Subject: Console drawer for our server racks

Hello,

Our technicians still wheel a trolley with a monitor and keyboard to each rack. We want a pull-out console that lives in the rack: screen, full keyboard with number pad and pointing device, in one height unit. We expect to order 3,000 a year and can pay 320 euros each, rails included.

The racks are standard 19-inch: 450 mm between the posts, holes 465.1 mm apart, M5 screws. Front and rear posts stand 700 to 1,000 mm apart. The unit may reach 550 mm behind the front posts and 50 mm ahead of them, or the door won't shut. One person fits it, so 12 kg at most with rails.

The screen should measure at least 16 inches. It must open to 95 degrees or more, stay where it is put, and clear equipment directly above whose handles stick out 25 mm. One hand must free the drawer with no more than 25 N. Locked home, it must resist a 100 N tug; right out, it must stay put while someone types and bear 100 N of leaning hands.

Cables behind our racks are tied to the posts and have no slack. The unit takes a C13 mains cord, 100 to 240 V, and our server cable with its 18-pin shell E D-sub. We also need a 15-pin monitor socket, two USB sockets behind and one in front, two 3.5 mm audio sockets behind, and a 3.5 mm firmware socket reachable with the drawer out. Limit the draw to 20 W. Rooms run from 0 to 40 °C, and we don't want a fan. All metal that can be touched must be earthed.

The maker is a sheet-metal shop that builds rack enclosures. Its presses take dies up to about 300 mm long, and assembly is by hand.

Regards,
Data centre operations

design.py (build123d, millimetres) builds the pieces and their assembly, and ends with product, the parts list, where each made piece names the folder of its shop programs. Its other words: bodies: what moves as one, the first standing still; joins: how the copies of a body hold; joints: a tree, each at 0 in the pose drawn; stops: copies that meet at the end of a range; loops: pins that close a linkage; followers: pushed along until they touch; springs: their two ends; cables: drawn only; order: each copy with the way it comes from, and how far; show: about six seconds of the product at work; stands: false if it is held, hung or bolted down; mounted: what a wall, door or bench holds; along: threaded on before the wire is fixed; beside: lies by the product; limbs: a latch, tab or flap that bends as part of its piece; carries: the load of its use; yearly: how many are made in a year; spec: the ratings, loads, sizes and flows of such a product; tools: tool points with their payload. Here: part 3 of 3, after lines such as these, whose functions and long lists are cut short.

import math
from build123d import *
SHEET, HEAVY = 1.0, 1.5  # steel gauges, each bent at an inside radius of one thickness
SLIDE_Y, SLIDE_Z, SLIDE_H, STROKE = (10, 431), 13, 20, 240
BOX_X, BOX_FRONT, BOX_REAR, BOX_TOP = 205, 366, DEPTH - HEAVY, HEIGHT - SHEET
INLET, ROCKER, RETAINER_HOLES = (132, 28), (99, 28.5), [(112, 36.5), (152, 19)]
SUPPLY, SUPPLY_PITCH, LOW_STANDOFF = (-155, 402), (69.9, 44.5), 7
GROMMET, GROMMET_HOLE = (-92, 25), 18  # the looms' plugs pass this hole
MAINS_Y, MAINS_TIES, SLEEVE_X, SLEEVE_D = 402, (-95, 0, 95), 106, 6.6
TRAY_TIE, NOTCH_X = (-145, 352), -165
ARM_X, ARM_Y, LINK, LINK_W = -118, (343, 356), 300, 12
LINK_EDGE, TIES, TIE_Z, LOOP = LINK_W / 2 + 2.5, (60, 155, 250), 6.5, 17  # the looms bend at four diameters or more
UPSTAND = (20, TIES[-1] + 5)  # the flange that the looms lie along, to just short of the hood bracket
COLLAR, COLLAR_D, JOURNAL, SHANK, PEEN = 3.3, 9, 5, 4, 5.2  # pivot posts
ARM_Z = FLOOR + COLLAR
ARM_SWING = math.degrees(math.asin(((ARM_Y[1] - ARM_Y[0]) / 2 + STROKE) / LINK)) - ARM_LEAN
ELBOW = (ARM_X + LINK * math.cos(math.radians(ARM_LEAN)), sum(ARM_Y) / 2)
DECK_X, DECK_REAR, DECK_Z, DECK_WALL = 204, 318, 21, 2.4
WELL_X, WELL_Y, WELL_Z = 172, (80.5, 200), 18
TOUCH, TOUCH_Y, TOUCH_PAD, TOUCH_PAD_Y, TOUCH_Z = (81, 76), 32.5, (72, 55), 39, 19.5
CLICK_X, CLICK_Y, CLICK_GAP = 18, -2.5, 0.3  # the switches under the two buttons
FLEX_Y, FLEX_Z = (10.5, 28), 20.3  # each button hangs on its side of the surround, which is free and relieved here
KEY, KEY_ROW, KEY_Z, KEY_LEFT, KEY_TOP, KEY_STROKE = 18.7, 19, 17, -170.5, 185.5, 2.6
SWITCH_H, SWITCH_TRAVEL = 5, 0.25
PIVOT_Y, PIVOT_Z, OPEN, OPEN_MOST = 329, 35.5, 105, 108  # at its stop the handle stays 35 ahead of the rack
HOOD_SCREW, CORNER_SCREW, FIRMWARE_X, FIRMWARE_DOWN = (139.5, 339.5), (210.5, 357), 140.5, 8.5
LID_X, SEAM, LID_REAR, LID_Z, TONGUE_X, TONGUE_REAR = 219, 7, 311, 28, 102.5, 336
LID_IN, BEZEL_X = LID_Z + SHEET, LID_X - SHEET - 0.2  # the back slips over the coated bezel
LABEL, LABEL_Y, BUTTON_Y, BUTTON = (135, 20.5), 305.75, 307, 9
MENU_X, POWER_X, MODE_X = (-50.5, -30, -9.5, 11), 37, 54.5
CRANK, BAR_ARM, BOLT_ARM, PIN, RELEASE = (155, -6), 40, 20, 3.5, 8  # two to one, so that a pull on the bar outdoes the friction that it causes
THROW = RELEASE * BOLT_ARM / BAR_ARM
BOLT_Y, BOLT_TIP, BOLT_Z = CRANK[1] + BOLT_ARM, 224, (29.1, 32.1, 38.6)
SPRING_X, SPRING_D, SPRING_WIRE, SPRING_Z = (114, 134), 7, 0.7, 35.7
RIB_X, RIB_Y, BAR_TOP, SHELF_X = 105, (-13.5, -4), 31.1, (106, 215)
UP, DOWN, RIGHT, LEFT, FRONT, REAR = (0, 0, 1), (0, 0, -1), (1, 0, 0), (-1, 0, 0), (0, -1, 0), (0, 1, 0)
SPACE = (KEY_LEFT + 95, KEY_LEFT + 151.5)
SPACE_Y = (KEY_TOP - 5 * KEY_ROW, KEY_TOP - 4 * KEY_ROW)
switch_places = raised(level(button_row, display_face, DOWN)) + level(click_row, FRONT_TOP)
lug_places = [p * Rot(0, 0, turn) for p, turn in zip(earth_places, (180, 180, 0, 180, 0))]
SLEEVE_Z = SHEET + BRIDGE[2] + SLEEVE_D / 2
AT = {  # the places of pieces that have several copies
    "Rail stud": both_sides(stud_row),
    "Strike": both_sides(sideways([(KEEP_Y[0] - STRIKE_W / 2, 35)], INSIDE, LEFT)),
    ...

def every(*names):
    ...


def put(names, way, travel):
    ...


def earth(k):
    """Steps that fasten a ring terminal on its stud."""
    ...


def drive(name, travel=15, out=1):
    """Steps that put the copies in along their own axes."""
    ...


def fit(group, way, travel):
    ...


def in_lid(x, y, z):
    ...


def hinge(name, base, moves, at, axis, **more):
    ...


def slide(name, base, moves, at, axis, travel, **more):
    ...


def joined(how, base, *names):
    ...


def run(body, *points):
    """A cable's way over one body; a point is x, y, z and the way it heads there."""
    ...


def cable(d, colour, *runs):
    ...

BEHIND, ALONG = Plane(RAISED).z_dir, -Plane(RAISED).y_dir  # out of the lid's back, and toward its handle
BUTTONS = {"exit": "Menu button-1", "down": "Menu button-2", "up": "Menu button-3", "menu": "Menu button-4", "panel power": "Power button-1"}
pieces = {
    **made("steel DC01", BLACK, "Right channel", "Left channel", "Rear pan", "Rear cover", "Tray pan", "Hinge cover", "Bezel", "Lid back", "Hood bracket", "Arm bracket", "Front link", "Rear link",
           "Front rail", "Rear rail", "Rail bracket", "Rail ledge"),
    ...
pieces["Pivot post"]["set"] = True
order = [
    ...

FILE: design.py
    fit("drawer", UP, 10), fit("hood", ALONG, 70), *drive("Hood screw"), fit("lid", ALONG, 80), *drive("Inner leaf screw"),
    {"put": ["@back"], "turn": {"at": in_lid(0, TONGUE_REAR, LID_Z), "axis": LEFT, "angle": 10}, "path": [list(28 * ALONG.rotate(Axis.X, -10)), [0, 30, 10]]},
    *drive("Back screw", 40), *drive("Side screw"), *drive("Leaf screw"),
    {"put": ["@box"], "path": [[0, 0, 5], [0, 60, 0]]},  # the arm is opened out to join its elbow
    {"put": ["Wave washer-2"], "path": [[0, 0, 23], [70, 0, 0]]}, {"put": ["Post clip-2"], "path": [[-9, 0, 0], [0, 0, 22], [80, 0, 0]]}, {"put": every("Cable tie")[:7], "in_place": "tied"},
    fit("Right", RIGHT, 30), fit("Left", LEFT, 30), *drive("Frame screw"), *drive("Tab washer"), *drive("Tab screw"),
    {"group": "cover", "steps": [put("Rear cover", UP, 10), {"put": ["Weld stud-1"], "from": DOWN, "travel": 10}, *earth(4)]}, fit("cover", UP, 20), *drive("Cover screw"),

    *[step for k in (1, 2) for step in (
        {"group": f"rail {k}", "steps": [{"put": [f"Front rail-{k}"], "from": UP, "travel": 10}, {"put": every("Rail nut")[2 * k - 2:2 * k], "from": UP, "travel": 10},
                                         {"put": [f"Rear rail-{k}"], "from": DOWN, "travel": 20}, {"put": every("Rail screw")[2 * k - 2:2 * k], "from": DOWN, "travel": 20},
                                         {"put": [f"Rail bracket-{k}"], "from": UP, "travel": 20}, {"put": [f"Rail ledge-{k}"], "from": DOWN, "travel": 20},
                                         {"put": [f"Ledge screw-{k}"], "from": RIGHT, "travel": 15}, {"put": [f"Rack screw-{k}"], "from": FRONT, "travel": 15}]}, fit(f"rail {k}", UP, 50))],
]


def mains_way(side):
    """Through the sleeve, and behind the supply to its plug."""
    z = SLEEVE_Z + 1.1 * side
    return run("frame", (SLEEVE_X + 2, MAINS_Y, z, LEFT), (0, MAINS_Y, z, LEFT), (-SLEEVE_X, MAINS_Y, z, LEFT), (-112, 418, z, REAR), (-125, 432.5, z + 3, LEFT),
               (-185, 432.5, z + 8, LEFT), (-199, 418, z + 16, FRONT), (-189.6, SUPPLY[1] + 3 * side, 17.6, DOWN))


def arm_way(z, y=LINK_EDGE - 3.7):
    """Slantwise through the grommet, through the ties, in a wide loop over the elbow, and to the tie on the tray; z is the height over each link."""
    x, middle, held = LINK - 7, -4, (*TIES, UPSTAND[1])
    return (run("frame", (GROMMET[0] + 12, 392, z + 22, LEFT), (GROMMET[0] - 4, 376, z + 17, FRONT), (GROMMET[0], BOX_FRONT, z + 14, (1, -1, 0)))
            + run("rear link", *[(u, y, z, RIGHT) for u in held], (x, middle + LOOP, z, RIGHT), (x + LOOP, middle, z, FRONT))
            + run("front link", (x, middle - LOOP, z + 4, LEFT), *[(u, -y, z, LEFT) for u in reversed(held)])
            + run("drawer", (ARM_X, ARM_Y[0] + 1, z + 4.5, LEFT), (*TRAY_TIE, z - 1.6, LEFT)))


def lug(k, body, way):
    """The mouth of a ring terminal, with the lead running out of it (1) or into it (-1)."""
    place = lug_places[k - 1] * Pos(13, 0, 1.7)
    return [[body, list(place.position), list(Plane(place).x_dir * way)]]


lid_way = run("drawer", (-168, 340, 22, FRONT), (-150, 327, 33, RIGHT), (-118, PIVOT_Y, PIVOT_Z, RIGHT)) + run("lid", (-103, PIVOT_Y, PIVOT_Z, RIGHT), (-94, PIVOT_Y, PIVOT_Z, RIGHT))
past_keys = lambda z: run("drawer", (170, 214, 5, RIGHT), (183, 200, z, FRONT), (183, 56, z, FRONT), (170, 42, z - 5, LEFT))

cables = [
    cable(2, "brown", run("frame", (139, 415, 26, FRONT), (120, 402, 24, LEFT), (ROCKER[0], 419, ROCKER[1], REAR))),  # live, inlet to switch; all tabs take insulated receptacles
    cable(2, "brown", run("frame", (ROCKER[0], 419, ROCKER[1] - 7, FRONT), (114, 409, 13, (1, -1, -1))), mains_way(-1)),
    cable(2, "blue", run("frame", (125, 415, 26, FRONT), (122, 405, 16, DOWN)), mains_way(1)),
    cable(2.5, "green", run("frame", (INLET[0], 415, 30, FRONT), (146, 402, 20, DOWN)), lug(1, "frame", -1)),  # protective earth, on a stud of its own
    cable(2, "green", lug(2, "frame", 1), run("frame", (135, 384, 20, UP)), lug(4, "frame", -1)),  # bonds the cover
    cable(2, "green", lug(2, "frame", 1), run("frame", (120, 372, 8, LEFT), (-20, 371, 30, LEFT)), arm_way(13.5, LINK_EDGE - 1.2), lug(3, "drawer", -1)),  # the tray
    cable(2, "green", lug(3, "drawer", 1), lid_way, run("lid", (-88, 312, 31, FRONT)), lug(5, "lid", -1)),  # and the lid
    *[cable(1.6, colour, run("frame", (-120.4, y, 17.6, UP), (-98, y, 38, RIGHT), (x, 403, 32, DOWN))) for colour, x, y in (("red", -76, 399), ("black", -73.5, 405))],
    cable(4, "black", run("frame", (-22, 386, 27.6, FRONT), (-38, 378, 30, LEFT)), arm_way(9.2), lid_way, run("lid", (-78, 323, 33, FRONT))),  # video and 12 V
    cable(3, "black", run("frame", (20, 386, 27.6, FRONT), (0, 375, 31, LEFT)), arm_way(12.8),  # USB and 5 V
          run("drawer", (NOTCH_X, 332, 9, FRONT), (NOTCH_X, DECK_REAR, 8, FRONT), (-140, 290, 5.5, RIGHT), (105, 288, 5.5, RIGHT), (120, 281, 5.5, FRONT), (120, 277, 9, UP), (120, 272, 12.7, FRONT))),
    cable(2, "white", run("lid", (0, 285, 34, FRONT), (0, 279, 34, FRONT))),  # LVDS
    cable(2, "white", run("lid", (90, 287, 33, RIGHT), (100, 279, 33, FRONT))),  # backlight
    cable(2, "white", run("drawer", (82, 221, 11.7, FRONT), (82, 215.7, 9, DOWN), (82, 212, 6.5, FRONT), (82, 209, 8, FRONT))),  # keys
    cable(1.5, "white", run("drawer", (110, 221, 11.7, FRONT), (110, 215.7, 9, DOWN), (120, 214, 4, RIGHT)), past_keys(9), run("drawer", (20, 42, 4, LEFT), (0, TOUCH_PAD_Y, WELL_Z, UP))),
    cable(3, "grey", run("drawer", (135, 220, 12.7, FRONT), (135, 215.7, 9, DOWN), (145, 214, 6, RIGHT)), past_keys(9.5), run("drawer", (140, 40, 4.5, LEFT), (125, 24, 9, FRONT), (125, 10, 9, FRONT))),  # front board
    cable(2, "black", run("lid", (10, 323, 33, REAR), (20, 326, 33, RIGHT), (80, 326, 33, RIGHT), (94, PIVOT_Y, PIVOT_Z, RIGHT), (103, PIVOT_Y, PIVOT_Z, RIGHT)),
          run("drawer", (118, PIVOT_Y, PIVOT_Z, RIGHT), (FIRMWARE_X - 4, 327, 31.5, RIGHT))),  # firmware jack
]

product = {
    "name": "1U sliding LCD console drawer",
    "yearly": 3000,
    "pieces": pieces,
    "bodies": {
        "frame": every("Right channel", "Left channel"),
        "right middle": ["Slide middle-1"], "left middle": ["Slide middle-2"],
        "drawer": every("Tray pan", "Slide inner", "Tray screw", "Lid pad", "Corner standoff", "Deck", "Deck screw", "Keyboard", "Keyboard screw", "Touchpad", "Touchpad surround",
                        "Front board", "Power lamp", "Front screw", "Indicator panel", "Light pipe", "Overlay", "Control board", "Control screw", "Hood bracket", "Foot screw",
                        "Right hinge body", "Left hinge body", "Hinge screw", "Hinge cover", "Hood screw", "Firmware jack", "Jack nut")
                  + ["USB socket-3", "Tact switch-6", "Tact switch-7", "Pivot post-1", "Wave washer-1", "Post clip-1", "Cable tie-7", "Earth stud-3", "Earth washer-3", "Earth terminal-3", "Earth nut-3"],
        "lid": every("Bezel", "Lid beam", "Back standoff", "Control label", "Display standoff", "Display board", "Display screw", "Mode switch", "Long foam", "Short foam", "LCD module", "LCD screen",
                     "Right panel bracket", "Left panel bracket", "Loom bush", "Bolt spring", "Handle", "Handle cover", "Handle screw", "Lid back", "Back screw", "Side screw", "Tongue screw",
                     "Panel screw", "Leaf screw", "Inner leaf screw", "Right hinge leaf", "Left hinge leaf")
               + every("Tact switch")[:5] + every("Pivot post")[3:] + every("Post clip")[3:] + ["Weld stud-2", "Earth washer-5", "Earth terminal-5", "Earth nut-5"],
        "release bar": every("Release bar"),
        "right crank": ["Crank-1"], "left crank": ["Crank-2"], "right bolt": every("Right bolt"), "left bolt": every("Left bolt"),
        "rear link": every("Rear link") + every("Cable tie")[3:6], "front link": ["Front link-1", "Pivot post-2", "Wave washer-2", "Post clip-2"] + every("Cable tie")[:3],
        "right stem": ["Switch stem-6"], "left stem": ["Switch stem-7"],
        "rocker": every("Rocker"), "space bar": every("Space bar"), "mode lever": every("Mode lever"),
        **{f"{name} button": [cap, f"Switch stem-{k + 1}"] for k, (name, cap) in enumerate(BUTTONS.items())},
    },
    "joins": [
        *[[stud, "Right channel-1" if k < 10 else "Left channel-1", "press"] for k, stud in enumerate(every("Rail stud"))],
        ["Strike-1", "Right channel-1", "weld"], ["Strike-2", "Left channel-1", "weld"],  # spot welds
        *joined("press", "Rear pan-1", "Supply standoff", "Main standoff", "Tab nut", "Pan nut"),  # nuts, studs and standoffs that are pressed into sheet are clinched
        *[[stud, base, "press"] for stud, base in zip(every("Earth stud"), ("Rear pan-1", "Rear pan-1", "Tray pan-1"))],
        *[[nut, f"Front rail-{k // 2 + 1}", "press"] for k, nut in enumerate(every("Rail nut"))],
        ["Weld stud-1", "Rear cover-1", "weld"], ["Weld stud-2", "Bezel-1", "weld"],
        *[[tie, base, "tie"] for tie, base in zip(every("Cable tie"), 3 * ["Front link-1"] + 3 * ["Rear link-1"])],
        *[[tie, base, how] for tie in every("Cable tie")[7:] for base, how in (("Rear pan-1", "linked"), ("Mains sleeve-1", "tie"))],
        *joined("snap", "Rear pan-1", "Mains inlet", "Power switch", "Grommet"),
        *joined("press", "VGA socket-1", "VGA insert"), *joined("press", "Server socket-1", "Server insert"),
        *joined("solder", "Main board-1", "Audio jack", "VGA socket", "Server socket"), *[[usb, "Main board-1", "solder"] for usb in every("USB socket")[:2]],
        *[[part, "Front board-1", "solder"] for part in ("USB socket-3", "Power lamp-1", "Tact switch-6", "Tact switch-7")],
        *[[part, "Display board-1", "solder"] for part in every("Tact switch")[:5] + every("Mode switch")],
        *[[cap, f"Switch stem-{k + 1}", "press"] for k, cap in enumerate(BUTTONS.values())],  # a light push fit; the bezel keeps a loose cap on its stem
        *[[post, base, "stake"] for post, base in zip(every("Pivot post"), ("Tray pan-1", "Front link-1", "Arm bracket-1", "Bezel-1", "Bezel-1"))],
        *[[clip, post, "snap"] for clip, post in zip(every("Post clip"), every("Pivot post"))],
        *joined("press", "Tray pan-1", "Corner standoff"), *joined("glue", "Tray pan-1", "Lid pad"),
        *joined("glue", "Deck-1", "Touchpad", "Touchpad surround"), *joined("snap", "Deck-1", "Indicator panel"), *joined("glue", "Indicator panel-1", "Overlay", "Light pipe"),
        *joined("weld", "Bezel-1", "Back standoff", "Lid beam"),  # stud welds; the beam is welded to the side flanges, and only tacked along its length
        *joined("press", "Bezel-1", "Display standoff"), *joined("glue", "Bezel-1", "Control label", "Long foam", "Short foam"),
    ],
    "joints": [
        # The bolts hold the drawer home when the lid is shut; the slides' own locks hold it out, by way of their middle members
        slide("drawer", "frame", "drawer", (0, 220, SLIDE_Z), FRONT, 2 * STROKE, holds_by=["Slide inner-1", "Slide outer-1"]),
        *[slide(f"{hand} middle", "frame", f"{hand} middle", place.position, FRONT, STROKE, after={"drawer": STROKE}) for hand, place in zip(("right", "left"), AT["Slide middle"])],
        # The lid needs the release only while the drawer is home
        hinge("lid", "drawer", "lid", (0, PIVOT_Y, PIVOT_Z), LEFT, range=[-OPEN, OPEN_MOST - OPEN], after={"release": RELEASE}, holds_by=["Right hinge leaf-1", "Right hinge body-1"]),
        slide("release", "lid", "release bar", in_lid(0, CRANK[1], BAR_TOP), ALONG, RELEASE, holds_by="hand"),
        *[joint for hand, s in (("right", 1), ("left", -1)) for joint in (
            hinge(f"{hand} crank", "lid", f"{hand} crank", in_lid(s * CRANK[0], CRANK[1], LID_IN + COLLAR), BEHIND * s, range=[0, math.degrees(math.atan(RELEASE / BAR_ARM))]),
            slide(f"{hand} bolt", "lid", f"{hand} bolt", in_lid(s * 178, BOLT_Y, BOLT_Z[1]), (-s, 0, 0), THROW))],
        hinge("arm root", "frame", "rear link", (ARM_X, ARM_Y[1], ARM_Z + SHEET + COLLAR), UP, range=[-ARM_SWING, 0]),
        hinge("arm elbow", "rear link", "front link", (*ELBOW, ARM_Z + SHEET + COLLAR), UP, range=[0, 2 * ARM_SWING]),
        hinge("power", "frame", "rocker", (ROCKER[0], BOX_REAR + 1, ROCKER[1]), LEFT, range=[0, 20]),
        slide("space", "drawer", "space bar", (sum(SPACE) / 2, sum(SPACE_Y) / 2, KEY_Z), DOWN, KEY_STROKE),
        slide("mode", "lid", "mode lever", in_lid(MODE_X, BUTTON_Y, LID_IN), LEFT, 2),
        *[slide(name, "lid", f"{name} button", place.position, BEHIND, SWITCH_TRAVEL) for name, place in zip(BUTTONS, switch_places)],
        *[slide(f"{hand} switch", "drawer", f"{hand} stem", place.position, DOWN, SWITCH_TRAVEL) for hand, place in zip(("right", "left"), switch_places[5:])],
    ],
    "stops": [{"joint": "release", "at": at, "between": ["Release bar-1", "Handle-1"]} for at in (0, RELEASE)],  # the shut lid lands on its two rubber pads
    "loops": [{"between": ["front link", "drawer"], "at": [ARM_X, ARM_Y[0], ARM_Z], "axis": UP},
              *[loop for hand, s in (("right", 1), ("left", -1)) for loop in (
                  {"between": [f"{hand} crank", "release bar"], "type": "slot", "at": in_lid(s * (CRANK[0] - BAR_ARM), CRANK[1], LID_IN + COLLAR), "axis": list(BEHIND), "along": RIGHT},
                  {"between": [f"{hand} crank", f"{hand} bolt"], "type": "slot", "at": in_lid(s * CRANK[0], BOLT_Y, LID_IN + COLLAR), "axis": list(BEHIND), "along": list(ALONG)})]],
    "springs": [{"copy": f"Bolt spring-{k}", "from": ["lid", in_lid(s * SPRING_X[0], BOLT_Y, SPRING_Z)], "to": [f"{hand} bolt", in_lid(s * SPRING_X[1], BOLT_Y, SPRING_Z)]}
                for k, hand, s in ((1, "right", 1), (2, "left", -1))],
    "limbs": [{"name": f"{hand} click", "of": "Touchpad surround-1", "box": [[min(0, s * 42), -8, 10], [max(0, s * 42), sum(FLEX_Y) / 2, 22]], "at": [s * CLICK_X, sum(FLEX_Y) / 2, FLEX_Z + 0.4],
               "axis": RIGHT, "range": [0, 1.4]} for hand, s in (("right", 1), ("left", -1))],
    "followers": [{"joint": f"{hand} switch", "between": [f"Switch stem-{k}", f"{hand} click"], "toward": -1} for k, hand in ((6, "right"), (7, "left"))],
    "cables": cables,
    "order": order,
    "show": [{"move": {"release": RELEASE, "lid": -OPEN}, "seconds": 1.3}, {"move": {"release": 0}, "seconds": 0.4}, {"move": {"release": RELEASE}, "seconds": 0.4},
             {"move": {"drawer": 2 * STROKE, "right middle": STROKE, "left middle": STROKE}, "seconds": 1.6}, {"move": {"release": 0, "lid": 0}, "seconds": 1.4},
             {"move": {"panel power": SWITCH_TRAVEL, "space": KEY_STROKE, "left click": 1.4}, "seconds": 0.3},
             {"move": {"panel power": 0, "space": 0, "left click": 0}, "light": True, "seconds": 1}],
    "carries": [{"on": ["Deck-1"], "newtons": 100}],
    "stands": False,
    "mounted": every("Right channel", "Left channel"),  # in the rack, by their ears and, through the rail brackets, by their rear tabs
    "beside": every("Front rail", "Rear rail", "Rail bracket", "Rail nut", "Rail screw", "Rail ledge", "Ledge screw", "Rack screw"),
    "spec": {"mates": [["Right channel-1", "rack 19 1U"], ["Mains inlet-1", "C14"]], "size": [481, None, None], "grams": 10500, "volts": 230, "watts": 13.8,  # any mains from 100 to 240 V
             "swap": {"pull": FRONT, "grip": "Right channel-1", "tools": True}},  # shut and latched, by its ears, once their screws and the rail brackets' are out
}
